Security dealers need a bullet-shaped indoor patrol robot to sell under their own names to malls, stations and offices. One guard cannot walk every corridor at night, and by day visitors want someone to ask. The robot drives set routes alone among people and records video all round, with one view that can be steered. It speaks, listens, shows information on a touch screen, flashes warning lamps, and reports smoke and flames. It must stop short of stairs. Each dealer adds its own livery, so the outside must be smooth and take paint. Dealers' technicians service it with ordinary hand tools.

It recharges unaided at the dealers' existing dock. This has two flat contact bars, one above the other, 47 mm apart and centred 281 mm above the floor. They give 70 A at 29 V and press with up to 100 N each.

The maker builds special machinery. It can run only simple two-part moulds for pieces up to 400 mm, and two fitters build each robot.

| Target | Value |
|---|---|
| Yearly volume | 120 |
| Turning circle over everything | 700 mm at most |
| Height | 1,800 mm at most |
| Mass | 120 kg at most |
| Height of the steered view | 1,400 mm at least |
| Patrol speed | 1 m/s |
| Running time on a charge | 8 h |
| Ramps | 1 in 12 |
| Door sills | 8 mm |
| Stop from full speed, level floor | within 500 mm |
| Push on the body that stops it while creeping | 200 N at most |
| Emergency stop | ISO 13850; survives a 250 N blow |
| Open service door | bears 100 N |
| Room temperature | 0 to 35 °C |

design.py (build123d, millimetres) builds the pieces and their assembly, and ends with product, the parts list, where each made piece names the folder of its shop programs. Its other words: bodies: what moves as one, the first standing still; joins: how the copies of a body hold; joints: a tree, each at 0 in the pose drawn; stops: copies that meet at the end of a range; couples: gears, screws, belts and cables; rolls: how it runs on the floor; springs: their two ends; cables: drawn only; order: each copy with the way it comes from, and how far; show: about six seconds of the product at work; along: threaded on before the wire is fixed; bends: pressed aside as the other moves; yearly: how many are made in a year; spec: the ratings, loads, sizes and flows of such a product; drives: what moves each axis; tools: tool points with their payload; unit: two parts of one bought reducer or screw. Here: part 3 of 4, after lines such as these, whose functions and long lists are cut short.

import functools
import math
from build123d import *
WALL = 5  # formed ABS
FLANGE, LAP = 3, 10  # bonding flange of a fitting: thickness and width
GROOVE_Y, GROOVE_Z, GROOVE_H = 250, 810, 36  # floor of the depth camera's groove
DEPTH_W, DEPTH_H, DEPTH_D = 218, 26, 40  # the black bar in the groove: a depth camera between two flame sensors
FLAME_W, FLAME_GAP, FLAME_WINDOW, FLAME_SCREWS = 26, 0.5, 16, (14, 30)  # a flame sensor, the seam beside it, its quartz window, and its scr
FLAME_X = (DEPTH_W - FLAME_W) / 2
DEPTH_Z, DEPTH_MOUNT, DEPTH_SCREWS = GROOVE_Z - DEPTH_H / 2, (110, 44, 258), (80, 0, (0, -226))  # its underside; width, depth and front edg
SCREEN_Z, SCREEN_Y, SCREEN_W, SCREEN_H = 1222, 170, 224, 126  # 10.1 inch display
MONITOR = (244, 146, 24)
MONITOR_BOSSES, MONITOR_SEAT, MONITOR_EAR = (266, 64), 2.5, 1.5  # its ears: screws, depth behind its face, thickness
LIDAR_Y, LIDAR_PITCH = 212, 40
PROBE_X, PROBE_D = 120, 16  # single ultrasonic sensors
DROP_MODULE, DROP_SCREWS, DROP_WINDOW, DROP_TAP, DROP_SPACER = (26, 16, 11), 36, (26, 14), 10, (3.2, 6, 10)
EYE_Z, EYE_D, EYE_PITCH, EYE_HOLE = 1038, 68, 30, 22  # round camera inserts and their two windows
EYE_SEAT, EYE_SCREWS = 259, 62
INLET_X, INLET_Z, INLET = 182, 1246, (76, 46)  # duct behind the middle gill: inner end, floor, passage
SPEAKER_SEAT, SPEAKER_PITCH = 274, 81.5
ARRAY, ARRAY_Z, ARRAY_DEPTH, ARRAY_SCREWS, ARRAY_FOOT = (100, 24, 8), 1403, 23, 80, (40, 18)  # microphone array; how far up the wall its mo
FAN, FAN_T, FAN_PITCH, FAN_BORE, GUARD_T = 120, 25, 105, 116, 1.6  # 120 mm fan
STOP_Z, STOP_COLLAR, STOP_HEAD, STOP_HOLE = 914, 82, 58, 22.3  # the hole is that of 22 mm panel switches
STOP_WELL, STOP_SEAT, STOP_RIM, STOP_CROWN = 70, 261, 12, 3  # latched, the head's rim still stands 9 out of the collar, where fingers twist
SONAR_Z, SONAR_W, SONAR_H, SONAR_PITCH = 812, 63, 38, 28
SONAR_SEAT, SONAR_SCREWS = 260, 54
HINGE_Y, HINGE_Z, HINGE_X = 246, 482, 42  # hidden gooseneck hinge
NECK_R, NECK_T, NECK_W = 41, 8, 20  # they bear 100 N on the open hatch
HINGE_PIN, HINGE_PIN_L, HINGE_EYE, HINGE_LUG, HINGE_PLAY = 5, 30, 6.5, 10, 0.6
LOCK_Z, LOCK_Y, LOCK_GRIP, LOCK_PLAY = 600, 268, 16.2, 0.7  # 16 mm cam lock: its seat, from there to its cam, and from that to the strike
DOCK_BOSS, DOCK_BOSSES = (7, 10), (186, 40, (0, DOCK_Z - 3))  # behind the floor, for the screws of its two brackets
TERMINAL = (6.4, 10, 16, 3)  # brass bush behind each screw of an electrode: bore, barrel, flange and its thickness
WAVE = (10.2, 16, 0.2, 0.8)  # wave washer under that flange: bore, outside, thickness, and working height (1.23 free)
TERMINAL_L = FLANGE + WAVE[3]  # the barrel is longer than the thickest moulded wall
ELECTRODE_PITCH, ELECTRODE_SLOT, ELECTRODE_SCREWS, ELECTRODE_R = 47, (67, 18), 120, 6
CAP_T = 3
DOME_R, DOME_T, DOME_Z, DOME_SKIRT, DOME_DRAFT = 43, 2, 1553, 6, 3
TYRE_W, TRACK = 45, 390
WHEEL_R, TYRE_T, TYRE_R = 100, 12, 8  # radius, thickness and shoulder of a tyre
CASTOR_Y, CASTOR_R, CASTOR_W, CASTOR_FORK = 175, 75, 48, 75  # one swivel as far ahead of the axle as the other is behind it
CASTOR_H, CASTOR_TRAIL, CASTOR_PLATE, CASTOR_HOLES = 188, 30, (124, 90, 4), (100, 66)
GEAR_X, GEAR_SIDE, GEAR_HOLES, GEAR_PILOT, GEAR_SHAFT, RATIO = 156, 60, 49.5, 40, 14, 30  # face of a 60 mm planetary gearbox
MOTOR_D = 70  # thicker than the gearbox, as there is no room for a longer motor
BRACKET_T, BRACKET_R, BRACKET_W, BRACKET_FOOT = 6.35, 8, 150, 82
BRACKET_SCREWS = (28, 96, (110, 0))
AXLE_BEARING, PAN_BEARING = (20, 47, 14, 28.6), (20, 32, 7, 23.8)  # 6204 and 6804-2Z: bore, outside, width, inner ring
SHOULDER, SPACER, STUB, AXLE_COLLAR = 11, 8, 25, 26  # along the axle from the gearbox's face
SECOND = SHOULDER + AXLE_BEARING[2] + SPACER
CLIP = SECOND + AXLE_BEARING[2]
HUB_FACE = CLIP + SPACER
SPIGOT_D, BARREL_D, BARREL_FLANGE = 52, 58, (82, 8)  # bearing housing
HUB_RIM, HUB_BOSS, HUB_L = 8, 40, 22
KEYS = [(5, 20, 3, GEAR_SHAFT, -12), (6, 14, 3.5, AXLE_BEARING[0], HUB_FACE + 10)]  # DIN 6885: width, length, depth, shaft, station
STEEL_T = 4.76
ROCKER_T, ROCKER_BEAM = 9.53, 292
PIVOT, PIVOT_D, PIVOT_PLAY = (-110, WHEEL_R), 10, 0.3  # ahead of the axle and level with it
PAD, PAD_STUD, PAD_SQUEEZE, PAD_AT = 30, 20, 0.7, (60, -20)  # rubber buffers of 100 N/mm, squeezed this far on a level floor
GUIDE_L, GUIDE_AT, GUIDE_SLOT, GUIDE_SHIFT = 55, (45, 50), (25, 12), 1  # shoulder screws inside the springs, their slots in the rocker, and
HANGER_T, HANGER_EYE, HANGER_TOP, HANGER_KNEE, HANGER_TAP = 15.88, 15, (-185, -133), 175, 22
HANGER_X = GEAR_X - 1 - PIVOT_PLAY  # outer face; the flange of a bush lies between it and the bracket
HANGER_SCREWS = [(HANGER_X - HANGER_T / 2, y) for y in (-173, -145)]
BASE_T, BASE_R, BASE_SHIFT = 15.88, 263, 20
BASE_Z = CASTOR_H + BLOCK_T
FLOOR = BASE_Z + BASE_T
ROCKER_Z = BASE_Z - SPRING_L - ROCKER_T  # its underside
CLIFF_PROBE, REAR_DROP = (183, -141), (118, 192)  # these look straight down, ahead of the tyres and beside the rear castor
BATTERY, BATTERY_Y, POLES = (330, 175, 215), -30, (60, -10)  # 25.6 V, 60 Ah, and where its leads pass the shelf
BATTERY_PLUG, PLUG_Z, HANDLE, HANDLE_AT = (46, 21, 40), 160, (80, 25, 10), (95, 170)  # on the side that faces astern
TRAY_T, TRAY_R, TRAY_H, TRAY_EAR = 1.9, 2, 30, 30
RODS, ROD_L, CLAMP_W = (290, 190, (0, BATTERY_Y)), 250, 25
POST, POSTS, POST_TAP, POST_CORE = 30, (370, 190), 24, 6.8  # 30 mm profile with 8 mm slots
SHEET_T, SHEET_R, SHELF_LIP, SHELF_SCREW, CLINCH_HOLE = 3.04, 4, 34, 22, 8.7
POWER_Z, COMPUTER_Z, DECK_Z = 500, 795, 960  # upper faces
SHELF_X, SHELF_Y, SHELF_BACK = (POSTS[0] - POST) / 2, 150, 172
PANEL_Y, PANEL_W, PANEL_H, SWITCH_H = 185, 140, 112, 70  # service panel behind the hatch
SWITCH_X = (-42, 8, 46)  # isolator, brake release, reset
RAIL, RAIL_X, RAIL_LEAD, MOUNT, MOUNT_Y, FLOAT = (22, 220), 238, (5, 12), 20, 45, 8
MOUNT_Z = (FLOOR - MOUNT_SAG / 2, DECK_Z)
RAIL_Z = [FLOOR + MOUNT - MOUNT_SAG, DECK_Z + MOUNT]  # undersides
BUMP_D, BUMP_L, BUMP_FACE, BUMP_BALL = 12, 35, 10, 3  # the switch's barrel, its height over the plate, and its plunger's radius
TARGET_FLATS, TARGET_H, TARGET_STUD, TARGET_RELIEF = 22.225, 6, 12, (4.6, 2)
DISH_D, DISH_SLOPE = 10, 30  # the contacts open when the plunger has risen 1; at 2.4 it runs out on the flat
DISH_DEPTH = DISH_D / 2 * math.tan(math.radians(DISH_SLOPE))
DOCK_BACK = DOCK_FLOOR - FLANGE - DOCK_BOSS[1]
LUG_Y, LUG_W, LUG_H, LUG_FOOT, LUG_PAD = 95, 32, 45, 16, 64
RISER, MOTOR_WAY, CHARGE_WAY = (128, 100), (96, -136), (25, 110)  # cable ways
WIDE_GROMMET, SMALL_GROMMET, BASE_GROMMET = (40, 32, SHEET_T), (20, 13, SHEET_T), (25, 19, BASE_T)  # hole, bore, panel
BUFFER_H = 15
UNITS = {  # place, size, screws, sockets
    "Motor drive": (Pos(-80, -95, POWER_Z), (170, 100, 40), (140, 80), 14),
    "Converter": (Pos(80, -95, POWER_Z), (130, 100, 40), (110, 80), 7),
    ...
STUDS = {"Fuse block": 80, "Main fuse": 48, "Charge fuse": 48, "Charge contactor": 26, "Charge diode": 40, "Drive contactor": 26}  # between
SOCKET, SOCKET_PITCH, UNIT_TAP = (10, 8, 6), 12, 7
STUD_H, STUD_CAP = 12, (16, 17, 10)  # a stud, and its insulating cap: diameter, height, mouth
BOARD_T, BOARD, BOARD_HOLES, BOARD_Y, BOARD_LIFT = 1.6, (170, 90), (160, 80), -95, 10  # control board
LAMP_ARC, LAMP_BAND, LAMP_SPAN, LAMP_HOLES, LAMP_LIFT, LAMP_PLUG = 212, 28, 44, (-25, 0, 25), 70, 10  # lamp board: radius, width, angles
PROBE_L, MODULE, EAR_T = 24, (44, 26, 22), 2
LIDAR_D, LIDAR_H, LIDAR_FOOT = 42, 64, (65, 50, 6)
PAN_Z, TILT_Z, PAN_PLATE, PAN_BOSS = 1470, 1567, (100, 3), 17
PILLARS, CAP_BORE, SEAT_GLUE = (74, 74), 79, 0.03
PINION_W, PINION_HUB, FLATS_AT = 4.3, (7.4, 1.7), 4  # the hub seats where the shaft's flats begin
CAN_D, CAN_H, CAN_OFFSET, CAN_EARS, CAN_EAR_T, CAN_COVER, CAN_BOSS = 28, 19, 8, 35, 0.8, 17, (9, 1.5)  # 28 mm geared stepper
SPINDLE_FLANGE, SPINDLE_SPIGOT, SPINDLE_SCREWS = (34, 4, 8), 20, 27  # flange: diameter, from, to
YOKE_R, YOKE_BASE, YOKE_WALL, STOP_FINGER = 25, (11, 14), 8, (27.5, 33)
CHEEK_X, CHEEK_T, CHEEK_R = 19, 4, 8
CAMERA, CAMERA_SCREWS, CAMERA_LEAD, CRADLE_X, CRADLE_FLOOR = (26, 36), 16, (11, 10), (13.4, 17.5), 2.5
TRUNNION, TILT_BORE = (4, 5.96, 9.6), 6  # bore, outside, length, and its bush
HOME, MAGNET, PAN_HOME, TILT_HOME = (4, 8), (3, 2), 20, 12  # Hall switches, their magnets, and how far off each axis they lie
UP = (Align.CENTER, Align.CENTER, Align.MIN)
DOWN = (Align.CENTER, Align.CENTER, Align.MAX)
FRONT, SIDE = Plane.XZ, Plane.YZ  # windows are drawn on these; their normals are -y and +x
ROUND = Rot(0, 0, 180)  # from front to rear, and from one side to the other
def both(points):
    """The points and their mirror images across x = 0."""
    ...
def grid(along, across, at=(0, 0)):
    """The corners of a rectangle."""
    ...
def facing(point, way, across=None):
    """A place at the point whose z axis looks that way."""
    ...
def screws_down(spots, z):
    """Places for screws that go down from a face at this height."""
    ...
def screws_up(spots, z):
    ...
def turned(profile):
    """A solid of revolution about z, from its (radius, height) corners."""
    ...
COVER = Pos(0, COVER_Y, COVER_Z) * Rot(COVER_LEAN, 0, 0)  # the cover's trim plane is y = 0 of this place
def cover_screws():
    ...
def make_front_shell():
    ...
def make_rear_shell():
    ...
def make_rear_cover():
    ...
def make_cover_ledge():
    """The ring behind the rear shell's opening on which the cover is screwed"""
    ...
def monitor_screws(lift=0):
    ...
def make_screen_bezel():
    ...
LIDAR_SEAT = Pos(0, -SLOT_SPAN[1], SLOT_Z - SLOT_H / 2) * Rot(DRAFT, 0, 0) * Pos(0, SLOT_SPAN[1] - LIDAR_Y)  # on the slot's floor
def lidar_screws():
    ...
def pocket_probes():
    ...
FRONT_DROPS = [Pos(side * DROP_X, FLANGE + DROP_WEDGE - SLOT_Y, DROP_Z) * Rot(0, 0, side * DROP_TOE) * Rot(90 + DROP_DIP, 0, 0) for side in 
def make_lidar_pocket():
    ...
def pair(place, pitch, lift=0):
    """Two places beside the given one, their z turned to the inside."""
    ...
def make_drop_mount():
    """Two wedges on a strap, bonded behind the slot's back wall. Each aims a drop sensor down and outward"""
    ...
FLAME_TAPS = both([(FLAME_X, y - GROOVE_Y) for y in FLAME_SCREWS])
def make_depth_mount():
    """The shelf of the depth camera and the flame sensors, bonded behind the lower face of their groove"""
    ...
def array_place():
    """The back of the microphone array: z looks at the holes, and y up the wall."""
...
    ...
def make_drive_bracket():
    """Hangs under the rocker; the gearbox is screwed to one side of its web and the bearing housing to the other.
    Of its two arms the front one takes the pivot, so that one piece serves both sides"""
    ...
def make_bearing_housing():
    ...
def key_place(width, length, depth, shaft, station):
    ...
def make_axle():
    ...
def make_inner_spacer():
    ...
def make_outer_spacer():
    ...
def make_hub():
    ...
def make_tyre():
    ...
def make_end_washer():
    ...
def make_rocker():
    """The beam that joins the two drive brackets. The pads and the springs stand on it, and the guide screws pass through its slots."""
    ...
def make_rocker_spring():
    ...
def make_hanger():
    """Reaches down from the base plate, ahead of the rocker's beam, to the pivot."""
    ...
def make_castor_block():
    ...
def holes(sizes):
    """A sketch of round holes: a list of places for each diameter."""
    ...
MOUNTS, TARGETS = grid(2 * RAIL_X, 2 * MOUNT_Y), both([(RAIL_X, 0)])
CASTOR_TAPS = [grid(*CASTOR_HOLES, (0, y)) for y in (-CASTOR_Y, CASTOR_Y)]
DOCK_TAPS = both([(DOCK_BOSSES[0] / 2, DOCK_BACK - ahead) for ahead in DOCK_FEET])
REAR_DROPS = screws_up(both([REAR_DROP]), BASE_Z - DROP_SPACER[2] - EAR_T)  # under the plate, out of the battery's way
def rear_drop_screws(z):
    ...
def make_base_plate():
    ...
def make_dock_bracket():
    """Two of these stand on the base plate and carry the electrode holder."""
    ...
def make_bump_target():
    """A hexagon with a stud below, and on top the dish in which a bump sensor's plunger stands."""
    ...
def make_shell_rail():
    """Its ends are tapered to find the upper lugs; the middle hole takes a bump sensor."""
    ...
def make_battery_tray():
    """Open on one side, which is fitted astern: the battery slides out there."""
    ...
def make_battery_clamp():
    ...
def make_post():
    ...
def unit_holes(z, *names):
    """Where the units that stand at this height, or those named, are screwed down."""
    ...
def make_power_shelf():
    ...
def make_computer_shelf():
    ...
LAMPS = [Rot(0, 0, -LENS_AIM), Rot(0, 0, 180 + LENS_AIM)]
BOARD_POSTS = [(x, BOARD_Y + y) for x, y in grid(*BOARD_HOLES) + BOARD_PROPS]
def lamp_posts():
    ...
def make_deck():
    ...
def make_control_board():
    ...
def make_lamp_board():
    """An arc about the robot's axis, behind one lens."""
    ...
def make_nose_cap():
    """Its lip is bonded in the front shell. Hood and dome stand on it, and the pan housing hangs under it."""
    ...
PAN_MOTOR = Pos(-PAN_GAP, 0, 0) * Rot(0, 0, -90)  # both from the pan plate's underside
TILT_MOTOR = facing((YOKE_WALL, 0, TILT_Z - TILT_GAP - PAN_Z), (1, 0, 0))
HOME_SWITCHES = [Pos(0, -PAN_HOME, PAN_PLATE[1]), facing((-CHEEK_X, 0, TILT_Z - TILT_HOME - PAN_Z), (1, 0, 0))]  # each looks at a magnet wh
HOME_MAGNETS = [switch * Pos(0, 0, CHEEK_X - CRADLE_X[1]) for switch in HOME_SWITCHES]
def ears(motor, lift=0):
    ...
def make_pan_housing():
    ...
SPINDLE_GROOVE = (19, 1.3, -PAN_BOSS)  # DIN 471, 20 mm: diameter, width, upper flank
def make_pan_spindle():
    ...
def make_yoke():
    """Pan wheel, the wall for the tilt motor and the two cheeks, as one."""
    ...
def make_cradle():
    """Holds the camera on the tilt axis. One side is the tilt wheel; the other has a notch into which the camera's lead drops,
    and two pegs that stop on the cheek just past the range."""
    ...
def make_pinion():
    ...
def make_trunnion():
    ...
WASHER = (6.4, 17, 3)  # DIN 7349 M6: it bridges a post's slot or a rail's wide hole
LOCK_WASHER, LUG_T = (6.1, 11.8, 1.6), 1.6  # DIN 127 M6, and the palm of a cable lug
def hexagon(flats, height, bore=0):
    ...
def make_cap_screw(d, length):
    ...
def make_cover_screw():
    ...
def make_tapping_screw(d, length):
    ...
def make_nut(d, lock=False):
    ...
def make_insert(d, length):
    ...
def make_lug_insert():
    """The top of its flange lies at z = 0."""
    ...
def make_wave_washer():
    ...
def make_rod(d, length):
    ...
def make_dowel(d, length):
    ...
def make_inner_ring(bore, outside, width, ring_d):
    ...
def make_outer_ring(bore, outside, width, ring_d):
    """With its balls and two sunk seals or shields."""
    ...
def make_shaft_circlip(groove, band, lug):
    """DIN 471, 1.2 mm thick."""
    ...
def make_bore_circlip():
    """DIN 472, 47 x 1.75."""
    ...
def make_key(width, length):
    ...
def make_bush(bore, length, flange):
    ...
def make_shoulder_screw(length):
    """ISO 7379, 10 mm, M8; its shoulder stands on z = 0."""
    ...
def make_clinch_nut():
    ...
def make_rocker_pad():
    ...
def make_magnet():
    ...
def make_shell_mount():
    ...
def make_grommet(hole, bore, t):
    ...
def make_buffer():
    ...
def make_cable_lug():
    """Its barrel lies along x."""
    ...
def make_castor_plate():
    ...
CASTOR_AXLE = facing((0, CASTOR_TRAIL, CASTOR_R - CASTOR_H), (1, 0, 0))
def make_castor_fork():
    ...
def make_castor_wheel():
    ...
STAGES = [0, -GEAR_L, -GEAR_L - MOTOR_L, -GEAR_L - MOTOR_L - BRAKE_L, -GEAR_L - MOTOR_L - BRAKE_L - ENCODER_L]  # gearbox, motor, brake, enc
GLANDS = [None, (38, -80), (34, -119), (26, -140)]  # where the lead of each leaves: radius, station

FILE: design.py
def rotor_profile(play=0):
    """Sun shaft, magnets, brake disc and encoder disc."""
    steps = [(4, -36), (4, -60), (15, -60), (15, -100), (4, -100), (4, -112), (20, -112), (20, -116), (4, -116), (4, -138), (12, -138), (12, -140)]
    return [(0, -36 + play), *[(r + play, z + play * (1 if k in (0, 1, 2, 5, 6, 9, 10) else -1)) for k, (r, z) in enumerate(steps)], (0, -140 - play)]


def carrier_profile(play=0):
    return [(0, 3), (12 + play, 3), (12 + play, play - 32), (22 + play, play - 32), (22 + play, -48 - play), (0, -48 - play)]


def gearmotor_stage(k, diameter):
    """One stage of the gearmotor's body"""
    with BuildPart() as stage:
        with Locations((0, 0, STAGES[k])):
            Cylinder(diameter / 2, STAGES[k] - STAGES[k + 1], align=DOWN)
        if GLANDS[k]:
            with Locations(facing((GLANDS[k][0], 0, GLANDS[k][1]), (1, 0, 0))):
                Cylinder(9 - 1.5 * k, 10, align=DOWN)
        add(turned(rotor_profile(0.2)), mode=Mode.SUBTRACT)
    return stage.part


def make_gear_case():
    with BuildPart() as case:
        add(gearmotor_stage(0, GEAR_SIDE))
        with BuildSketch():
            RectangleRounded(GEAR_SIDE, GEAR_SIDE, 5)
            add(holes([(5, grid(GEAR_HOLES, GEAR_HOLES))]), mode=Mode.SUBTRACT)
        extrude(amount=-14)
        Cylinder(GEAR_PILOT / 2 - 0.02, 3, align=UP)
        add(turned(carrier_profile(0.1)), mode=Mode.SUBTRACT)
    return case.part


def make_gear_carrier():
    with BuildPart() as carrier:
        add(turned(carrier_profile()))
        with BuildSketch(Plane.XY.offset(-STUB - 2)):
            Circle(GEAR_SHAFT / 2)
            Rectangle(9.3, KEYS[0][0] + 0.02, align=(Align.MIN, Align.CENTER))
        extrude(amount=2 * STUB, mode=Mode.SUBTRACT)
        add(turned(rotor_profile(0.2)), mode=Mode.SUBTRACT)
    return carrier.part


def make_motor_stator():
    return gearmotor_stage(1, MOTOR_D)


def make_motor_rotor():
    return turned(rotor_profile())


def make_brake():
    with BuildPart() as brake:
        add(gearmotor_stage(2, 56))
        with Locations((-26, 0, GLANDS[2][1])):
            Box(22, 10, 4, align=(Align.MAX, Align.CENTER, Align.CENTER))  # hand release
    return brake.part


def make_encoder():
    return gearmotor_stage(3, 44)


# ---------------------------------------------------------------- Bought units: electrics
def socket_at(name, k):
    """The sockets stand in a row along one edge; those that don't fit, along the other."""
    _, (length, width, height), _, count = UNITS[name]
    row = min(count, length // SOCKET_PITCH)
    return ((k % row - (row - 1) / 2) * SOCKET_PITCH, (width / 2 - 9) * (1 if k < row else -1), height)


def capped_stud():
    """An M6 stud under its insulating cap, drawn in one with its unit"""
    d, height, mouth = STUD_CAP
    return turned([(0, 0), (d / 2, 0), (d / 2, height - 2), (d / 2 - 2, height), (mouth / 2, height), (mouth / 2, STUD_H), (0, STUD_H)])


def enclosure(name, body=None, fins=0):
    """A unit's case, with its sockets and studs on top and M4 threads in its base."""
    _, (length, width, height), screws, count = UNITS[name]
    with BuildPart() as case:
        if body:
            add(body)
        else:
            Box(length, width, height, align=UP)
            fillet(case.edges().filter_by(Axis.Z), 3)
        if fins:
            with Locations((0, -11, height)), GridLocations(length / (fins + 1), 0, fins, 1):
                Box(0.6 * length / (fins + 1), width - 21, 0.7 * height, mode=Mode.SUBTRACT)
        if count:
            with Locations(*[socket_at(name, k) for k in range(count)]):
                Box(*SOCKET, align=UP)
        if name in STUDS:
            with Locations(*both([(STUDS[name] / 2, 0, height)])):
                add(capped_stud())
        with Locations(*set(grid(*screws))):
            Cylinder(2, UNIT_TAP, align=UP, mode=Mode.SUBTRACT)
    return case.part


def make_fuse_block():
    with BuildPart() as block:
        add(enclosure("Fuse block"))
        with Locations((0, -8, UNITS["Fuse block"][1][2])), GridLocations(SOCKET_PITCH, 0, 4, 1):
            Box(5, 19, 8, align=UP)  # blade fuses
    return block.part


def make_contactor():
    length, width, height = UNITS["Drive contactor"][1]
    with BuildPart() as body:
        with BuildSketch():
            RectangleRounded(length, width, 8)
        extrude(amount=UNIT_TAP + 2)
        Cylinder(width / 2 - 0.5, height, align=UP)
    return enclosure("Drive contactor", body.part)


def make_router():
    with BuildPart() as router:
        add(enclosure("Router"))
        with Locations(*both([(38, -20, UNITS["Router"][1][2])])):
            Cone(5, 3.5, 110, align=UP)  # Wi-Fi and 4G aerials
    return router.part


BATTERY_SOCKET = Pos(0, -(BATTERY[1] + BATTERY_PLUG[1]) / 2, PLUG_Z)


def plug_nose():
    with BuildPart() as nose:
        Box(BATTERY_PLUG[0] - 6, BATTERY_PLUG[1] - 6, BATTERY_PLUG[2] / 2, align=DOWN)
        with BuildSketch(SIDE):  # its detent, with a lead-in each way
            with Locations((3 - BATTERY_PLUG[1] / 2, -BATTERY_PLUG[2] / 2)):
                Polygon((0, 1), (0, 5), (-0.5, 4.5), (-0.5, 3.5), align=None)
        extrude(amount=LAP / 2, both=True)
    return nose.part


def make_battery():
    """Its poles lie inside the case; one side has a shrouded socket and two handles."""
    with BuildPart() as battery:
        Box(*BATTERY, align=UP)
        fillet(battery.edges(), 3)
        with Locations(BATTERY_SOCKET):
            Box(*BATTERY_PLUG, align=DOWN)
            add(plug_nose(), mode=Mode.SUBTRACT)
        with BuildSketch(Plane.XY.offset(HANDLE_AT[1])):
            with Locations(*both([(HANDLE_AT[0], -BATTERY[1] / 2)])):
                RectangleRounded(HANDLE[0], 2 * HANDLE[1], 12)
                RectangleRounded(HANDLE[0] - 12, 2 * HANDLE[1] - 12, 6, mode=Mode.SUBTRACT)
        extrude(amount=HANDLE[2])
    return battery.part


def make_battery_plug():
    with BuildPart() as plug:
        Box(*BATTERY_PLUG, align=UP)
        fillet(plug.edges().filter_by(Axis.Z), 3)
        add(plug_nose())
    return plug.part


def make_panel_nut(d, flats, height):
    return hexagon(flats, height, d)


def make_switch_body():
    """Of a 22 mm panel switch: a collar that keeps the plunger, a thread through the panel, and a barb for the contact block."""
    with BuildPart() as body:
        add(turned([(9.15, 11), (13.5, 11), (14.75, 9.8), (14.75, 0), (11, 0), (11, -13), (7, -13), (7, -16), (7.5, -16), (6.5, -18.5), (5.8, -18.5), (5.8, -6), (0, -6), (0, 2), (10.65, 2), (10.65, 9.1), (9.15, 9.1)]))
        Box(2.7, 12.5, 2.5, align=(Align.CENTER, Align.MAX, Align.MAX))  # its key
    return body.part


def block_socket():
    return turned([(0, -13), (7.05, -13), (7.05, -15.9), (7.6, -15.9), (7.6, -18.7), (0, -18.7)])


def plunger(foot, top):
    return turned([(0, foot), (10.5, foot), (10.5, 9), (9, 9), (9, top - 0.5), (8.5, top), (0, top)])


def make_contact_block(width):
    with BuildPart() as block:
        with Locations((0, 0, -13)):
            Box(29.5, 29.5, 7, align=DOWN)
            Box(width, 38, 34, align=DOWN)
        add(block_socket(), mode=Mode.SUBTRACT)
    return block.part


def make_stop_head():
    """A shallow dome over a fluted rim."""
    r, foot = STOP_HEAD / 2, 16
    rim, top = foot + STOP_RIM, foot + STOP_RIM + STOP_CROWN
    with BuildPart() as head:
        with BuildSketch(Plane.XZ) as section:
            with BuildLine():
                Polyline((0, top), (0, foot), (r, foot), (r, rim))
                TangentArc((0, top), (r, rim), tangent=(1, 0))
            make_face()
            fillet(section.vertices().group_by(Axis.X)[-1].sort_by(Axis.Y)[-1], 2)
        revolve(axis=Axis.Z)
        with PolarLocations(r + 3.3, 18):
            Cylinder(4, top, align=UP, mode=Mode.SUBTRACT)  # for the fingers that twist it free
        add(plunger(7.2, foot + 1))
    return head.part


def make_reset_cap():
    return plunger(7.2, 15)


def make_knob(grip):
    with BuildPart() as knob:
        add(plunger(2.1, 12))
        with Locations((0, 0, 11.2)):
            Cylinder(15, 4, align=UP)
            Box(9, grip, 18, align=UP)
    return knob.part


def make_isolator_block():
    with BuildPart() as block:
        with Locations((0, 0, -13)):
            Box(46, 46, 24, align=DOWN)
        with Locations(*screws_up(both([(12, 0)]), -37)):
            add(capped_stud())
        add(block_socket(), mode=Mode.SUBTRACT)
    return block.part


def make_lock_barrel():
    with BuildPart() as barrel:
        Cylinder(8, 16, align=DOWN)
        Box(16, 13.5, 40, mode=Mode.INTERSECT)
        add(turned([(0, 0), (9.5, 0), (9.5, 1.2), (8.7, 2), (0, 2)]))
        Cylinder(5.55, 40, mode=Mode.SUBTRACT)
    return barrel.part


def make_lock_plug():
    with BuildPart() as plug:
        with Locations((0, 0, 2)):
            Cylinder(5.5, LOCK_GRIP + 2, align=DOWN)
            Box(2.3, 6.8, 2 * LOCK_GRIP, mode=Mode.SUBTRACT)
    return plug.part


def make_lock_cam():
    with BuildPart() as cam:
        with BuildSketch(Plane.XY.offset(-LOCK_GRIP)):
            with Locations((11.75, 0)):
                SlotOverall(36.5, 13)
        extrude(amount=-2)
        add(Pos(0, 0, -LOCK_GRIP - 5.5) * hexagon(7, 3.5))
    return cam.part

def make_monitor():
    width, height, depth = MONITOR
    with BuildPart() as monitor:
        Box(width, height, depth, align=DOWN)
        with BuildSketch(Plane.XY.offset(-MONITOR_SEAT)):
            RectangleRounded(MONITOR_BOSSES[0] + 12, MONITOR_BOSSES[1] + 30, 4)
            add(holes([(4, grid(*MONITOR_BOSSES))]), mode=Mode.SUBTRACT)
        extrude(amount=-MONITOR_EAR)
        with Locations(*both([(60, -35, -depth)])):
            Box(16, 8, SOCKET[2], align=DOWN)
    return monitor.part


def twin_sensor(screws, pitch, d, length, module=MODULE):
    """Two barrels on a plate, with the electronics behind it."""
    with BuildPart() as sensor:
        with BuildSketch():
            RectangleRounded(screws + 10, module[1], 4)
            add(holes([(3.2, both([(screws / 2, 0)]))]), mode=Mode.SUBTRACT)
        extrude(amount=-EAR_T)
        Box(*module, align=DOWN)
        with Locations(*both([(pitch / 2, 0)])):
            add(turned([(0, 0), (d / 2, 0), (d / 2, length), (d / 2 - 2, length), (d / 2 - 3, length - 1), (0, length - 1)]))
    return sensor.part


def make_fixed_camera():
    return twin_sensor(EYE_SCREWS, EYE_PITCH, EYE_HOLE - 0.6, 10.5)


def make_rear_sonar():
    return twin_sensor(SONAR_SCREWS, SONAR_PITCH, PROBE_D, 13)


def make_drop_sensor():
    return twin_sensor(DROP_SCREWS, 12, 9, 3, DROP_MODULE)


def make_barrel(d, length):
    """A round sensor, behind its face."""
    return turned([(0, 0), (0.45 * d, 0), (d / 2, -0.05 * d), (d / 2, -length), (0, -length)])


def make_bump_sensor():
    """Its sprung plunger stands in the dish, pressed in 0.5 of its 4; it is drawn in one with the barrel"""
    centre = BUMP_FACE - TARGET_H + DISH_DEPTH - BUMP_BALL / math.cos(math.radians(DISH_SLOPE))
    with BuildPart() as switch:
        with BuildSketch(Plane.XZ):
            with BuildLine():
                Polyline((0, centre + BUMP_BALL), (0, 0), (BUMP_BALL, 0), (BUMP_BALL, centre))
                TangentArc((BUMP_BALL, centre), (0, centre + BUMP_BALL), tangent=(0, 1))
            make_face()
        revolve(axis=Axis.Z)
        add(make_barrel(BUMP_D, BUMP_L))
    return switch.part


def make_probe():
    return turned([(0, 1.5), (9.5, 1.5), (10, 0), (PROBE_D / 2, 0), (PROBE_D / 2, -PROBE_L), (0, -PROBE_L)])


def make_lidar():
    with BuildPart() as lidar:
        with BuildSketch():
            RectangleRounded(*LIDAR_FOOT[:2], 3)
            add(holes([(3, grid(LIDAR_PITCH, LIDAR_PITCH))]), mode=Mode.SUBTRACT)
        extrude(amount=LIDAR_FOOT[2])
        Cylinder(LIDAR_D / 2, LIDAR_H, align=UP)
        fillet(lidar.edges().group_by(Axis.Z)[-1], 12)
    return lidar.part


def make_depth_camera():
    with BuildPart() as camera:
        Box(DEPTH_W - 2 * (FLAME_W + FLAME_GAP), DEPTH_D, DEPTH_H, align=(Align.CENTER, Align.MIN, Align.MIN))
        fillet(camera.edges().filter_by(Axis.Y), 1)
        with Locations(*both([(DEPTH_SCREWS[0] / 2, GROOVE_Y + DEPTH_SCREWS[2][1])])):
            Cylinder(2, UNIT_TAP, align=UP, mode=Mode.SUBTRACT)
    return camera.part


def make_flame_sensor():
    """It looks ahead through its quartz window, 60 degrees to each side."""
    with BuildPart() as sensor:
        Box(FLAME_W, DEPTH_D, DEPTH_H, align=(Align.CENTER, Align.MIN, Align.MIN))
        fillet(sensor.edges().filter_by(Axis.Y), 3)
        with Locations(facing((0, 0, DEPTH_H / 2), (0, 1, 0))):
            Cylinder(FLAME_WINDOW / 2, 0.5, align=UP, mode=Mode.SUBTRACT)
        with Locations(*[(0, y) for y in FLAME_SCREWS]):
            Cylinder(2, UNIT_TAP, align=UP, mode=Mode.SUBTRACT)
    return sensor.part


def make_microphone_array():
    with BuildPart() as array:
        Box(*ARRAY, align=UP)
        with Locations((0, 6, ARRAY[2])), GridLocations(16, 0, 6, 1):
            Cylinder(1.5, 2, mode=Mode.SUBTRACT)
        with Locations(*both([(ARRAY_SCREWS / 2, 0)])):
            Cylinder(2, UNIT_TAP - 1, align=UP, mode=Mode.SUBTRACT)
    return array.part


def make_speaker():
    with BuildPart() as speaker:
        with BuildSketch():
            RectangleRounded(102, 102, 14)
            add(holes([(4.5, grid(SPEAKER_PITCH, SPEAKER_PITCH))]), mode=Mode.SUBTRACT)
        extrude(amount=-EAR_T)
        add(turned([(0, 0), (46, 0), (33, -23), (30, -23), (30, -39), (0, -39)]))
        add(turned([(0, 0), (42, 0), (14, -17), (0, -12)]), mode=Mode.SUBTRACT)
    return speaker.part


def make_fan_frame():
    with BuildPart() as frame:
        with BuildSketch():
            RectangleRounded(FAN, FAN, 6)
            add(holes([(FAN_BORE, [(0, 0)]), (4.3, grid(FAN_PITCH, FAN_PITCH))]), mode=Mode.SUBTRACT)
        extrude(amount=FAN_T)
        with PolarLocations(0, 2, angular_range=180):
            Box(FAN - 2, 4.4, 3.4, align=UP)
        add(turned([(0, 0), (21, 0), (21, 3.4), (4, 3.4), (4, 18), (0, 18)]))
    return frame.part


def make_fan_rotor():
    with BuildPart() as rotor:
        with Locations((0, 0, 14)), PolarLocations(37, 7):
            Box(35, 24, 1.2, rotation=(42, 0, 0))
        add(turned([(0, 18.2), (4.1, 18.2), (4.1, 3.8), (22.5, 3.8), (22.5, FAN_T - 0.5), (0, FAN_T - 0.5)]))
    return rotor.part


def make_fan_guard():
    with BuildPart() as guard:
        with BuildSketch():
            for radius in range(FAN_BORE // 2, 5, -8):
                Circle(radius)
                Circle(radius - GUARD_T, mode=Mode.SUBTRACT)
            with PolarLocations(0, 2, 45, 180):
                Rectangle(FAN_PITCH * math.sqrt(2), GUARD_T)
            add(holes([(8, grid(FAN_PITCH, FAN_PITCH))]))
            add(holes([(4.3, grid(FAN_PITCH, FAN_PITCH))]), mode=Mode.SUBTRACT)
        extrude(amount=GUARD_T)
    return guard.part


def make_zoom_camera():
    side, length = CAMERA
    with BuildPart() as camera:
        with Locations((0, length / 2, 0)):
            Box(side, length - 7, side, align=(Align.CENTER, Align.MAX, Align.CENTER))
        with Locations(facing((0, 0, 0), (0, -1, 0))):
            add(turned([(0, 0), (12, 0), (12, length / 2), (10, length / 2), (9, length / 2 - 1.5), (0, length / 2 - 1)]))
        with Locations(*both([(CAMERA_SCREWS / 2, 0, -side / 2)])):
            Cylinder(1.5, 4.5, align=UP, mode=Mode.SUBTRACT)
    return camera.part


def make_stepper():
    with BuildPart() as motor:
        with Locations((0, -CAN_OFFSET)):
            Cylinder(CAN_D / 2, CAN_H, align=DOWN)
        with Locations((0, -CAN_OFFSET, -1.5)):
            Box(14.6, CAN_COVER, CAN_H - 2.5, align=(Align.CENTER, Align.MAX, Align.MAX))
        with BuildSketch():
            with Locations((0, -CAN_OFFSET)):
                SlotOverall(CAN_EARS + 7, 7)
            add(holes([(4.2, both([(CAN_EARS / 2, -CAN_OFFSET)]))]), mode=Mode.SUBTRACT)
        extrude(amount=-CAN_EAR_T)
        Cylinder(CAN_BOSS[0] / 2 - 0.02, CAN_BOSS[1], align=UP)
        Cylinder(2.55, 12, mode=Mode.SUBTRACT)
    return motor.part


def make_stepper_shaft():
    with BuildPart() as shaft:
        with Locations((0, 0, -5.5)):
            Cylinder(2.5, 15.5, align=UP)
        with Locations((0, -4, FLATS_AT), (0, 4, FLATS_AT)):
            Box(5, 5, 6, align=UP, mode=Mode.SUBTRACT)
    return shaft.part


# ---------------------------------------------------------------- Where the copies stand; of a pair, the left (+x) or the front one comes first
SIDES = [Pos(), ROUND]
AXLES = [facing((side * GEAR_X, 0, WHEEL_R), (side, 0, 0), (0, 0, 1)) for side in (1, -1)]
CASTORS = [Pos(0, y, CASTOR_H) for y in (-CASTOR_Y, CASTOR_Y)]
TRAY = Pos(0, BATTERY_Y, FLOOR) * ROUND
PLUG = TRAY * Pos(0, 0, TRAY_T) * BATTERY_SOCKET
BATTERY_TOP = FLOOR + TRAY_T + BATTERY[2]
HEAD = Pos(0, 0, PAN_Z)
MOTORS = [HEAD * PAN_MOTOR, HEAD * TILT_MOTOR]
EYES = [FRONT_EYE, ROUND * FRONT_EYE, SIDE_EYE, ROUND * SIDE_EYE]
ISOLATOR, RELEASE, RESET = (facing((x, PANEL_Y, POWER_Z + SWITCH_H), (0, 1, 0)) for x in SWITCH_X)
STOP = facing((0, STOP_SEAT, STOP_Z), (0, 1, 0))
SCREEN = facing((0, FLANGE - SCREEN_Y, SCREEN_Z), (0, -1, 0))
CLIFF_PROBES = screws_up(both([CLIFF_PROBE]), BASE_Z)
ELECTRODE_ENDS = [spot for place in electrode_places() for spot in pair(place, ELECTRODE_SCREWS, TERMINAL_L + TERMINAL[3])]
ELECTRODE_WASHERS = [end * Pos(0, 0, LUG_T * (k in (0, 3))) for k, end in enumerate(ELECTRODE_ENDS)]  # the first and the last lie on a cable lug
MICROPHONES = array_place()
LUG_SPOTS = [(x, y) for y, x in grid(2 * LUG_Y, 2 * RAIL_X)]


def lifted(places, by):
    return [place * Pos(0, 0, by) for place in places]


def outward(x, y, z):
    """A place on each side of the robot, its z looking outward."""
    return [facing((side * x, y, z), (side, 0, 0)) for side in (1, -1)]


def on_axles(*stations):
    return [axle * Pos(0, 0, station) for axle in AXLES for station in stations]


def through_posts(x):
    """Places on the axes of the shelves' screws, this far from the middle: four for each shelf, the right ones first."""
    return [facing((math.copysign(x, side), y, z - SHELF_SCREW), (math.copysign(1, side), 0, 0)) for z in (POWER_Z, COMPUTER_Z) for side, y in grid(*POSTS)]


def turned_over(places):
    return [place * Rot(180, 0, 0) for place in places]


PLACES = {
    "Camera insert": SIDES, "Gill panel": SIDES, "Speaker grille": SIDES,
    "Lower left lug": SIDES, "Lower right lug": SIDES, "Upper left lug": SIDES, "Upper right lug": SIDES,
    "Lug insert": screws_up(LUG_SPOTS, RAIL_Z[0] + STEEL_T), "Lug washer": screws_up(LUG_SPOTS, RAIL_Z[0]), "Lug screw": screws_up(LUG_SPOTS, RAIL_Z[0] - WASHER[2]),
    "Shell mount": [place for z in MOUNT_Z for place in screws_down(MOUNTS, z)],
    "Mount nut": screws_up([*MOUNTS, *TARGETS], DECK_Z - SHEET_T),
    "Shell rail": [place for z in RAIL_Z for place in screws_down(TARGETS, z)],
    "Rail screw": [place for z in RAIL_Z for place in screws_down(MOUNTS, z + STEEL_T)],
    "Bump target": screws_down(TARGETS, FLOOR) + screws_down(TARGETS, DECK_Z),
    "Bump sensor": screws_up(TARGETS, FLOOR + BUMP_FACE) + screws_up(TARGETS, DECK_Z + BUMP_FACE),
    "Bump sensor nut": [place for z in RAIL_Z for spot in TARGETS for place in screws_up([spot], z) + screws_down([spot], z + STEEL_T)],
    "Cleat screw": cleat_screws(FLANGE),
    "Inlet screw": screws_up(unit_holes(INLET_Z), INLET_Z - FLANGE),
    "Depth camera screw": screws_up(sorted(set(grid(*DEPTH_SCREWS))), DEPTH_Z - FLANGE),
    "Flame sensor": screws_down(both([(FLAME_X, -GROOVE_Y)]), DEPTH_Z), "Flame sensor screw": screws_up(FLAME_TAPS, DEPTH_Z - FLANGE),
    "Drop sensor": FRONT_DROPS + REAR_DROPS,
    "Front drop screw": [spot for place in FRONT_DROPS for spot in pair(place, DROP_SCREWS, EAR_T)],
    "Drop spacer": rear_drop_screws(BASE_Z), "Rear drop screw": rear_drop_screws(REAR_DROPS[0].position.Z),
    "Cover insert": lifted(cover_screws(), -WALL - 0.02),
    "Cover screw": lifted(cover_screws(), -0.22),
    "Electrode": electrode_places(),
    "Cable lug": [ELECTRODE_ENDS[0], ELECTRODE_ENDS[3] * Rot(0, 0, 180)],
    "Terminal bush": lifted(ELECTRODE_ENDS, -TERMINAL[3]), "Terminal washer": lifted(ELECTRODE_ENDS, -TERMINAL[3] - WAVE[3]),
    "Dock bracket": screws_down(both([(DOCK_BOSSES[0] / 2, DOCK_BACK)]), FLOOR), "Holder screw": holder_screws(STEEL_T), "Dock screw": screws_down(DOCK_TAPS, FLOOR + STEEL_T),
    "Electrode washer": ELECTRODE_WASHERS,
    "Electrode screw": lifted(ELECTRODE_WASHERS, LOCK_WASHER[2]),
    "Hinge pin": outward(HINGE_X - NECK_W / 2 + HINGE_PLAY, HINGE_Y, HINGE_Z),
    "Fixed camera": EYES,
    "Camera screw": [place for eye in EYES for place in pair(eye, EYE_SCREWS, EAR_T)],
    "Sonar screw": pair(REAR_SONAR, SONAR_SCREWS, EAR_T),
    "Monitor screw": monitor_screws(MONITOR_EAR),
    "Lidar screw": lidar_screws(),
    "Probe": pocket_probes() + CLIFF_PROBES,
    "Probe nut": turned_over(lifted(pocket_probes(), -FLANGE) + lifted(CLIFF_PROBES, -BASE_T)),
    "Speaker": [side * SPEAKER for side in SIDES],
    "Speaker screw": [side * place for side in SIDES for place in speaker_screws(EAR_T)],
    "Fan screw": fan_screws(FAN_T + GUARD_T),
    "Drive bracket": lifted(SIDES, ROCKER_Z),
    "Bracket screw": [side * place for side in SIDES for place in screws_up(grid(*BRACKET_SCREWS), ROCKER_Z - BRACKET_T)],
    **{name: AXLES for name in ("Gear case", "Gear carrier", "Motor stator", "Motor rotor", "Brake", "Encoder", "Bearing housing", "Axle")},
    "Housing screw": [axle * Pos(x, y) for axle in on_axles(BRACKET_T + BARREL_FLANGE[1]) for x, y in grid(GEAR_HOLES, GEAR_HOLES)],
    "Gear key": [axle * key_place(*KEYS[0]) for axle in AXLES],
    "Hub key": [axle * key_place(*KEYS[1]) for axle in AXLES],
    "Axle bearing inner ring": on_axles(SHOULDER, SECOND), "Axle bearing outer ring": on_axles(SHOULDER, SECOND),
    "Inner spacer": on_axles(SECOND - SPACER, CLIP), "Outer spacer": on_axles(SECOND - SPACER),
    "Bore circlip": on_axles(CLIP + 0.05),
    "Hub": on_axles(HUB_FACE), "Tyre": on_axles(TRACK / 2 - GEAR_X),
    "End washer": on_axles(HUB_FACE + HUB_L), "Hub screw": on_axles(HUB_FACE + HUB_L + STEEL_T),
    "Castor block": CASTORS, "Castor plate": CASTORS, "Castor fork": CASTORS, "Castor wheel": [castor * CASTOR_AXLE for castor in CASTORS],
    "Front castor screw": screws_up(CASTOR_TAPS[0], CASTOR_H - CASTOR_PLATE[2]),
    "Rear castor screw": screws_up(CASTOR_TAPS[1], CASTOR_H - CASTOR_PLATE[2]),
    "Pivot bush": turned_over(outward(GEAR_X, *PIVOT)), "Pivot screw": outward(HANGER_X, *PIVOT),
    "Hanger": [facing((x, *PIVOT), (1, 0, 0)) for x in (HANGER_X - HANGER_T, -HANGER_X)],
    "Hanger screw": screws_down(both(HANGER_SCREWS), FLOOR),
    "Rocker pad": screws_down(both([PAD_AT]), ROCKER_Z + ROCKER_T),
    "Rocker spring": screws_down(both([GUIDE_AT]), ROCKER_Z + ROCKER_T), "Guide screw": screws_up(both([GUIDE_AT]), BASE_Z),
    "Tie rod": screws_down(grid(*RODS), BASE_Z + 1 + ROD_L),
    "Tray nut": screws_down(grid(*RODS), FLOOR + TRAY_T),
    "Battery clamp": screws_down(both([(RODS[0] / 2, BATTERY_Y)]), BATTERY_TOP),
    "Clamp nut": screws_down(grid(*RODS), BATTERY_TOP + STEEL_T),
    "Base grommet": screws_down(both([MOTOR_WAY]), FLOOR),
    "Wide grommet": screws_down([*both([RISER]), CHARGE_WAY], POWER_Z) + screws_down(both([RISER]), COMPUTER_Z) + screws_down(both([RISER]), DECK_Z),
    "Small grommet": screws_down(both([POLES]), POWER_Z),
    "Post": screws_down(grid(*POSTS), FLOOR),
    "Post screw": screws_up(grid(*POSTS), BASE_Z),
    "Clinch nut": turned_over(through_posts(SHELF_X - SHEET_T)), "Shelf washer": through_posts(SHELF_X + POST), "Shelf screw": through_posts(SHELF_X + POST + WASHER[2]),
    "Deck screw": screws_down(grid(*POSTS), DECK_Z),
    "Contactor": [UNITS["Charge contactor"][0], UNITS["Drive contactor"][0]],
    "Power unit screw": screws_up(unit_holes(POWER_Z), POWER_Z - SHEET_T),
    "Computer screw": screws_up(unit_holes(COMPUTER_Z), COMPUTER_Z - SHEET_T),
    "Disk buffer": screws_down(unit_holes(COMPUTER_Z + BUFFER_H), COMPUTER_Z),
    "Buffer nut": screws_up(unit_holes(COMPUTER_Z + BUFFER_H), COMPUTER_Z - SHEET_T),
    "Deck unit screw": screws_up(unit_holes(DECK_Z), DECK_Z - SHEET_T),
    "Board standoff": screws_down(BOARD_POSTS, DECK_Z),
    "Board screw": screws_up(BOARD_POSTS, DECK_Z - SHEET_T) + screws_down(BOARD_POSTS, DECK_Z + BOARD_LIFT + BOARD_T),
    "Lamp board": lifted(LAMPS, DECK_Z + LAMP_LIFT),
    "Lamp standoff": screws_down(lamp_posts(), DECK_Z),
    "Lamp screw": screws_up(lamp_posts(), DECK_Z - SHEET_T) + screws_down(lamp_posts(), DECK_Z + LAMP_LIFT + BOARD_T),
    "Array screw": pair(MICROPHONES, ARRAY_SCREWS, FLANGE),
    "Cap screw": screws_up(grid(*PILLARS), PAN_Z),
    "Hood screw": hood_screws(CAP_T),
    **{f"Pan bearing {name} ring": [HEAD * Pos(0, 0, z) for z in (PAN_PLATE[1] - PAN_BEARING[2], -PAN_BOSS)] for name in ("inner", "outer")},
    "Yoke screw": screws_down([(0, -SPINDLE_SCREWS / 2), (0, SPINDLE_SCREWS / 2)], PAN_Z + YOKE_BASE[1]),
    "Stepper": MOTORS, "Stepper shaft": MOTORS, "Pinion": lifted(MOTORS, FLATS_AT),
    "Home switch": [HEAD * place for place in HOME_SWITCHES], "Home magnet": [HEAD * place for place in HOME_MAGNETS],
    "Stepper screw": [place for motor in MOTORS for place in ears(motor, CAN_EAR_T)],
    "Tilt bush": turned_over(outward(CHEEK_X, 0, TILT_Z)),
    "Trunnion": outward(CRADLE_X[0] + 0.1, 0, TILT_Z),
    "Zoom camera screw": screws_up(both([(CAMERA_SCREWS / 2, 0)]), TILT_Z - CAMERA[0] / 2 - CRADLE_FLOOR),
}

if __name__ == "__main__":
    assembly = Compound(children=[
        Pos(0, 0, BASE_Z) * make_base_plate(),  # Base plate-1
        make_front_shell(),  # Front shell-1
        make_rear_shell(),  # Rear shell-1
        COVER * make_rear_cover(),  # Rear cover-1
        COVER * make_cover_ledge(),  # Cover ledge-1
        make_screen_bezel(),  # Screen bezel-1
        make_lidar_pocket(),  # Lidar pocket-1
        make_sonar_mount(),  # Sonar mount-1
        LAMPS[0] * make_left_lens(),  # Left lens-1
        LAMPS[0].inverse() * make_right_lens(),  # Right lens-1
        LAMPS[0] * make_left_rear_lens(),  # Left rear lens-1
        LAMPS[0].inverse() * make_right_rear_lens(),  # Right rear lens-1
        make_stop_collar(),  # Stop collar-1
        make_fan_duct(),  # Fan duct-1
        ROUND * make_electrode_holder(),  # Electrode holder-1
        make_hatch(),  # Hatch-1
        make_hatch_frame(),  # Hatch frame-1
        make_hood(),  # Hood-1
        Pos(0, 0, DOME_Z) * make_dome(),  # Dome-1
        make_nose_cap(),  # Nose cap-1
        make_nose_cleat(),  # Nose cleat-1
        *[place * make_tapping_screw(3.5, 13) for place in PLACES["Cleat screw"]],  # Cleat screw
        *[place * make_camera_insert() for place in PLACES["Camera insert"]],  # Camera insert
        *[place * make_gill_panel() for place in PLACES["Gill panel"]],  # Gill panel
        *[place * make_speaker_grille() for place in PLACES["Speaker grille"]],  # Speaker grille
        *[place * make_lower_left_lug() for place in PLACES["Lower left lug"]],  # Lower left lug
        *[place * make_lower_right_lug() for place in PLACES["Lower right lug"]],  # Lower right lug
        *[place * make_upper_left_lug() for place in PLACES["Upper left lug"]],  # Upper left lug
        *[place * make_upper_right_lug() for place in PLACES["Upper right lug"]],  # Upper right lug
        *[place * make_lug_insert() for place in PLACES["Lug insert"]],  # Lug insert
        *[place * ring(*WASHER, 0.1) for place in PLACES["Lug washer"]],  # Lug washer
        *[place * make_cap_screw(6, 16) for place in PLACES["Lug screw"]],  # Lug screw
        *[place * make_shell_mount() for place in PLACES["Shell mount"]],  # Shell mount
        *[place * make_nut(6, True) for place in PLACES["Mount nut"]],  # Mount nut
        *[place * make_shell_rail() for place in PLACES["Shell rail"]],  # Shell rail
        *[place * make_cap_screw(6, 10) for place in PLACES["Rail screw"]],  # Rail screw
        *[place * make_bump_target() for place in PLACES["Bump target"]],  # Bump target
        *[place * make_bump_sensor() for place in PLACES["Bump sensor"]],  # Bump sensor
        *[place * make_panel_nut(BUMP_D, 17, 4) for place in PLACES["Bump sensor nut"]],  # Bump sensor nut
        *[place * make_insert(4, 6) for place in PLACES["Cover insert"]],  # Cover insert
        *[place * make_cover_screw() for place in PLACES["Cover screw"]],  # Cover screw
        *[place * make_electrode() for place in PLACES["Electrode"]],  # Electrode
        *[place * make_terminal_bush() for place in PLACES["Terminal bush"]],  # Terminal bush
        *[place * make_wave_washer() for place in PLACES["Terminal washer"]],  # Terminal washer
        *[place * make_cable_lug() for place in PLACES["Cable lug"]],  # Cable lug
        *[place * ring(*LOCK_WASHER, 0.1) for place in PLACES["Electrode washer"]],  # Electrode washer
        *[place * make_cap_screw(6, 16) for place in PLACES["Electrode screw"]],  # Electrode screw
        *[place * make_dock_bracket() for place in PLACES["Dock bracket"]],  # Dock bracket
        *[place * make_tapping_screw(3.5, 13) for place in PLACES["Holder screw"]],  # Holder screw
        *[place * make_cap_screw(6, 16) for place in PLACES["Dock screw"]],  # Dock screw
        *[place * make_dowel(HINGE_PIN, HINGE_PIN_L) for place in PLACES["Hinge pin"]],  # Hinge pin
        LOCK * make_lock_barrel(),  # Lock barrel-1
        LOCK * make_lock_plug(),  # Lock plug-1
        LOCK * make_lock_cam(),  # Lock cam-1
        LOCK * Pos(0, 0, -WALL - 1) * Rot(180, 0, 0) * make_panel_nut(16, 19, 2.5),  # Lock nut-1
        STOP * make_switch_body(),  # Stop button body-1
        STOP * make_stop_head(),  # Stop button head-1
        STOP * Pos(0, 0, -FLANGE) * Rot(180, 0, 0) * make_panel_nut(22, 27, 6),  # Stop button nut-1
        STOP * make_contact_block(30),  # Stop button contacts-1
        *[place * make_fixed_camera() for place in PLACES["Fixed camera"]],  # Fixed camera
        *[place * make_tapping_screw(2.9, 9.5) for place in PLACES["Camera screw"]],  # Camera screw
        REAR_SONAR * make_rear_sonar(),  # Rear sonar-1
        *[place * make_tapping_screw(2.9, 9.5) for place in PLACES["Sonar screw"]],  # Sonar screw
        SCREEN * make_monitor(),  # Monitor-1
        *[place * make_tapping_screw(3.5, 9.5) for place in PLACES["Monitor screw"]],  # Monitor screw
        LIDAR_SEAT * make_lidar(),  # Lidar-1
        *[place * make_cap_screw(3, 8) for place in PLACES["Lidar screw"]],  # Lidar screw
        make_drop_mount(),  # Drop mount-1
        *[place * make_drop_sensor() for place in PLACES["Drop sensor"]],  # Drop sensor
        *[place * make_tapping_screw(2.9, 9.5) for place in PLACES["Front drop screw"]],  # Front drop screw
        *[place * ring(*DROP_SPACER, 0.1) for place in PLACES["Drop spacer"]],  # Drop spacer
        *[place * make_cap_screw(3, 20) for place in PLACES["Rear drop screw"]],  # Rear drop screw
        *[place * make_probe() for place in PLACES["Probe"]],  # Probe
        *[place * make_panel_nut(PROBE_D, 20, 4) for place in PLACES["Probe nut"]],  # Probe nut
        *[place * make_speaker() for place in PLACES["Speaker"]],  # Speaker
        *[place * make_tapping_screw(3.5, 9.5) for place in PLACES["Speaker screw"]],  # Speaker screw
        fan_place() * Rot(180, 0, 0) * make_fan_frame(),  # Fan frame-1
        fan_place() * Rot(180, 0, 0) * make_fan_rotor(),  # Fan rotor-1
        fan_place() * Pos(0, 0, -FAN_T - GUARD_T) * make_fan_guard(),  # Fan guard-1
        *[place * make_tapping_screw(3.5, 38) for place in PLACES["Fan screw"]],  # Fan screw
        *[place * make_drive_bracket() for place in PLACES["Drive bracket"]],  # Drive bracket
        *[place * make_cap_screw(8, 16) for place in PLACES["Bracket screw"]],  # Bracket screw
        *[place * make_gear_case() for place in PLACES["Gear case"]],  # Gear case
        *[place * make_gear_carrier() for place in PLACES["Gear carrier"]],  # Gear carrier
        *[place * make_motor_stator() for place in PLACES["Motor stator"]],  # Motor stator
        *[place * make_motor_rotor() for place in PLACES["Motor rotor"]],  # Motor rotor
        *[place * make_brake() for place in PLACES["Brake"]],  # Brake
        *[place * make_encoder() for place in PLACES["Encoder"]],  # Encoder
        *[place * make_bearing_housing() for place in PLACES["Bearing housing"]],  # Bearing housing
        *[place * make_cap_screw(5, 25) for place in PLACES["Housing screw"]],  # Housing screw
        *[place * make_axle() for place in PLACES["Axle"]],  # Axle
        *[place * make_key(*KEYS[0][:2]) for place in PLACES["Gear key"]],  # Gear key
        *[place * make_key(*KEYS[1][:2]) for place in PLACES["Hub key"]],  # Hub key
        *[place * make_inner_ring(*AXLE_BEARING) for place in PLACES["Axle bearing inner ring"]],  # Axle bearing inner ring
        *[place * make_outer_ring(*AXLE_BEARING) for place in PLACES["Axle bearing outer ring"]],  # Axle bearing outer ring
        *[place * make_inner_spacer() for place in PLACES["Inner spacer"]],  # Inner spacer
        *[place * make_outer_spacer() for place in PLACES["Outer spacer"]],  # Outer spacer

        *[place * make_bore_circlip() for place in PLACES["Bore circlip"]],  # Bore circlip
        *[place * make_hub() for place in PLACES["Hub"]],  # Hub
        *[place * make_tyre() for place in PLACES["Tyre"]],  # Tyre
        *[place * make_end_washer() for place in PLACES["End washer"]],  # End washer
        *[place * make_cap_screw(8, 20) for place in PLACES["Hub screw"]],  # Hub screw
        *[place * make_castor_plate() for place in PLACES["Castor plate"]],  # Castor plate
        *[place * make_castor_fork() for place in PLACES["Castor fork"]],  # Castor fork
        *[place * make_castor_wheel() for place in PLACES["Castor wheel"]],  # Castor wheel
        *[place * make_castor_block() for place in PLACES["Castor block"]],  # Castor block
        *[place * make_cap_screw(8, 45) for place in PLACES["Front castor screw"]],  # Front castor screw
        *[place * make_cap_screw(8, 45) for place in PLACES["Rear castor screw"]],  # Rear castor screw
        Pos(0, 0, ROCKER_Z) * make_rocker(),  # Rocker-1
        *[place * make_bush(PIVOT_D, 7, 18) for place in PLACES["Pivot bush"]],  # Pivot bush
        *[place * make_hanger() for place in PLACES["Hanger"]],  # Hanger
        *[place * make_shoulder_screw(10) for place in PLACES["Pivot screw"]],  # Pivot screw
        *[place * make_cap_screw(8, 35) for place in PLACES["Hanger screw"]],  # Hanger screw
        *[place * make_rocker_pad() for place in PLACES["Rocker pad"]],  # Rocker pad
        *[place * make_rocker_spring() for place in PLACES["Rocker spring"]],  # Rocker spring
        *[place * make_shoulder_screw(GUIDE_L) for place in PLACES["Guide screw"]],  # Guide screw
        TRAY * make_battery_tray(),  # Battery tray-1
        TRAY * Pos(0, 0, TRAY_T) * make_battery(),  # Battery-1
        PLUG * make_battery_plug(),  # Battery plug-1
        *[place * make_rod(6, ROD_L) for place in PLACES["Tie rod"]],  # Tie rod
        *[place * make_nut(6) for place in PLACES["Tray nut"]],  # Tray nut
        *[place * make_battery_clamp() for place in PLACES["Battery clamp"]],  # Battery clamp
        *[place * make_nut(6, True) for place in PLACES["Clamp nut"]],  # Clamp nut
        *[place * make_grommet(*BASE_GROMMET) for place in PLACES["Base grommet"]],  # Base grommet
        *[place * make_grommet(*WIDE_GROMMET) for place in PLACES["Wide grommet"]],  # Wide grommet
        *[place * make_grommet(*SMALL_GROMMET) for place in PLACES["Small grommet"]],  # Small grommet
        *[place * make_post() for place in PLACES["Post"]],  # Post
        *[place * make_cap_screw(8, 35) for place in PLACES["Post screw"]],  # Post screw
        *[place * make_clinch_nut() for place in PLACES["Clinch nut"]],  # Clinch nut
        *[place * ring(*WASHER, 0.1) for place in PLACES["Shelf washer"]],  # Shelf washer
        *[place * make_cap_screw(6, 45) for place in PLACES["Shelf screw"]],  # Shelf screw
        Pos(0, 0, POWER_Z) * make_power_shelf(),  # Power shelf-1
        Pos(0, 0, COMPUTER_Z) * make_computer_shelf(),  # Computer shelf-1
        Pos(0, 0, DECK_Z) * make_deck(),  # Deck-1
        *[place * make_cap_screw(8, 20) for place in PLACES["Deck screw"]],  # Deck screw
        UNITS["Motor drive"][0] * enclosure("Motor drive", fins=15),  # Motor drive-1
        UNITS["Converter"][0] * enclosure("Converter", fins=12),  # Converter-1
        UNITS["Fuse block"][0] * make_fuse_block(),  # Fuse block-1
        UNITS["Main fuse"][0] * enclosure("Main fuse"),  # Main fuse-1
        UNITS["Charge fuse"][0] * enclosure("Charge fuse"),  # Charge fuse-1
        UNITS["Coil fuse"][0] * enclosure("Coil fuse"),  # Coil fuse-1
        UNITS["Tilt switch"][0] * enclosure("Tilt switch"),  # Tilt switch-1
        UNITS["Charge diode"][0] * enclosure("Charge diode"),  # Charge diode-1
        UNITS["Safety relay"][0] * enclosure("Safety relay"),  # Safety relay-1
        *[place * make_contactor() for place in PLACES["Contactor"]],  # Contactor
        *[place * make_cap_screw(4, 8) for place in PLACES["Power unit screw"]],  # Power unit screw
        ISOLATOR * make_switch_body(),  # Isolator body-1
        ISOLATOR * make_knob(44),  # Isolator knob-1
        ISOLATOR * Pos(0, 0, -SHEET_T) * Rot(180, 0, 0) * make_panel_nut(22, 27, 6),  # Isolator nut-1
        ISOLATOR * make_isolator_block(),  # Isolator contacts-1
        RELEASE * make_switch_body(),  # Brake release body-1
        RELEASE * make_knob(28),  # Brake release knob-1
        RELEASE * Pos(0, 0, -SHEET_T) * Rot(180, 0, 0) * make_panel_nut(22, 27, 6),  # Brake release nut-1
        RELEASE * make_contact_block(20),  # Brake release contacts-1
        RESET * make_switch_body(),  # Reset button body-1
        RESET * make_reset_cap(),  # Reset button cap-1
        RESET * Pos(0, 0, -SHEET_T) * Rot(180, 0, 0) * make_panel_nut(22, 27, 6),  # Reset button nut-1
        RESET * make_contact_block(10),  # Reset button contacts-1
        UNITS["Computer"][0] * enclosure("Computer", fins=16),  # Computer-1
        UNITS["Sensor hub"][0] * enclosure("Sensor hub"),  # Sensor hub-1
        UNITS["Hard disk"][0] * enclosure("Hard disk"),  # Hard disk-1
        *[place * make_buffer() for place in PLACES["Disk buffer"]],  # Disk buffer
        *[place * make_nut(4, True) for place in PLACES["Buffer nut"]],  # Buffer nut
        make_depth_mount(),  # Depth mount-1
        Pos(0, -GROOVE_Y, DEPTH_Z) * make_depth_camera(),  # Depth camera-1
        *[place * make_cap_screw(4, 8) for place in PLACES["Depth camera screw"]],  # Depth camera screw
        *[place * make_flame_sensor() for place in PLACES["Flame sensor"]],  # Flame sensor
        *[place * make_cap_screw(4, 8) for place in PLACES["Flame sensor screw"]],  # Flame sensor screw
        *[place * make_cap_screw(4, 8) for place in PLACES["Computer screw"]],  # Computer screw
        UNITS["Network switch"][0] * enclosure("Network switch"),  # Network switch-1
        UNITS["Router"][0] * make_router(),  # Router-1
        UNITS["Amplifier"][0] * enclosure("Amplifier", fins=9),  # Amplifier-1
        ROUND * make_inlet_duct(),  # Inlet duct-1
        UNITS["Air sensor"][0] * enclosure("Air sensor", fins=6),  # Air sensor-1
        *[place * make_cap_screw(4, 8) for place in PLACES["Inlet screw"]],  # Inlet screw
        *[place * make_cap_screw(4, 8) for place in PLACES["Deck unit screw"]],  # Deck unit screw
        Pos(0, BOARD_Y, DECK_Z + BOARD_LIFT) * make_control_board(),  # Control board-1
        *[place * hexagon(5.5, BOARD_LIFT, 3) for place in PLACES["Board standoff"]],  # Board standoff
        *[place * make_cap_screw(3, 6) for place in PLACES["Board screw"]],  # Board screw
        *[place * make_lamp_board() for place in PLACES["Lamp board"]],  # Lamp board
        *[place * hexagon(7, LAMP_LIFT, 4) for place in PLACES["Lamp standoff"]],  # Lamp standoff
        *[place * make_cap_screw(4, 8) for place in PLACES["Lamp screw"]],  # Lamp screw
        make_array_mount(),  # Array mount-1
        MICROPHONES * make_microphone_array(),  # Microphone array-1
        *[place * make_cap_screw(4, 8) for place in PLACES["Array screw"]],  # Array screw
        HEAD * make_pan_housing(),  # Pan housing-1
        *[place * make_barrel(*HOME) for place in PLACES["Home switch"]],  # Home switch
        *[place * make_magnet() for place in PLACES["Home magnet"]],  # Home magnet
        *[place * make_tapping_screw(3.5, 13) for place in PLACES["Cap screw"]],  # Cap screw
        *[place * make_tapping_screw(3.5, 13) for place in PLACES["Hood screw"]],  # Hood screw
        *[place * make_inner_ring(*PAN_BEARING) for place in PLACES["Pan bearing inner ring"]],  # Pan bearing inner ring
        *[place * make_outer_ring(*PAN_BEARING) for place in PLACES["Pan bearing outer ring"]],  # Pan bearing outer ring
        HEAD * make_pan_spindle(),  # Pan spindle-1
        HEAD * Pos(0, 0, -PAN_BOSS - 1.25) * make_shaft_circlip(SPINDLE_GROOVE[0], 2.6, 4),  # Spindle circlip-1
        HEAD * make_yoke(),  # Yoke-1
        *[place * make_cap_screw(3, 10) for place in PLACES["Yoke screw"]],  # Yoke screw
        *[place * make_stepper() for place in PLACES["Stepper"]],  # Stepper
        *[place * make_stepper_shaft() for place in PLACES["Stepper shaft"]],  # Stepper shaft
        *[place * make_pinion() for place in PLACES["Pinion"]],  # Pinion
        *[place * make_tapping_screw(3.5, 9.5) for place in PLACES["Stepper screw"]],  # Stepper screw
        *[place * make_bush(TILT_BORE, 4, 12) for place in PLACES["Tilt bush"]],  # Tilt bush
        *[place * make_trunnion() for place in PLACES["Trunnion"]],  # Trunnion
        Pos(0, 0, TILT_Z) * make_cradle(),  # Cradle-1
        Pos(0, 0, TILT_Z) * make_zoom_camera(),  # Zoom camera-1
        *[place * make_cap_screw(3, 6) for place in PLACES["Zoom camera screw"]],  # Zoom camera screw
    ])


# ---------------------------------------------------------------- Wiring
def wire(d, finish, start, *moves, bodies=()):
    """A cable by its corners. A number takes it up or down to that height, two take it level to that spot, three straight to that point.
    bodies: those that carry its first corners."""
    corners = [Vector(start)]
    for move in moves:
        x, y, z = corners[-1]
        corners.append(Vector(x, y, move) if isinstance(move, (int, float)) else Vector(*move, z) if len(tuple(move)) == 2 else Vector(move))
    ways = [(b - a).normalized() for a, b in zip(corners, corners[1:])]
    carrier = [*bodies, *["frame"] * len(corners)]
    points = [(carrier[0], corners[0], ways[0])]
    for k, corner in enumerate(corners[1:-1], 1):
        before, after = ways[k - 1], ways[k]
        half, radius = math.radians(before.get_angle(after)) / 2, 3.3 * d
        run, rise = radius * math.tan(half), radius / math.cos(half) - radius
        points += [(carrier[k], corner - before * run, before), (carrier[k], corner + (after - before).normalized() * rise, (before + after).normalized()), (carrier[k], corner + after * run, after)]
    points.append(("frame", corners[-1], ways[-1]))
    return {"d": d, "finish": finish, "through": [[body, [round(v, 2) for v in point], [round(v, 4) for v in way]] for body, point, way in points]}


def at(place, *point):
    return tuple((place * Pos(*point)).position)


def socket(name, k):
    x, y, z = socket_at(name, k)
    return at(UNITS[name][0], x, y, z + SOCKET[2])
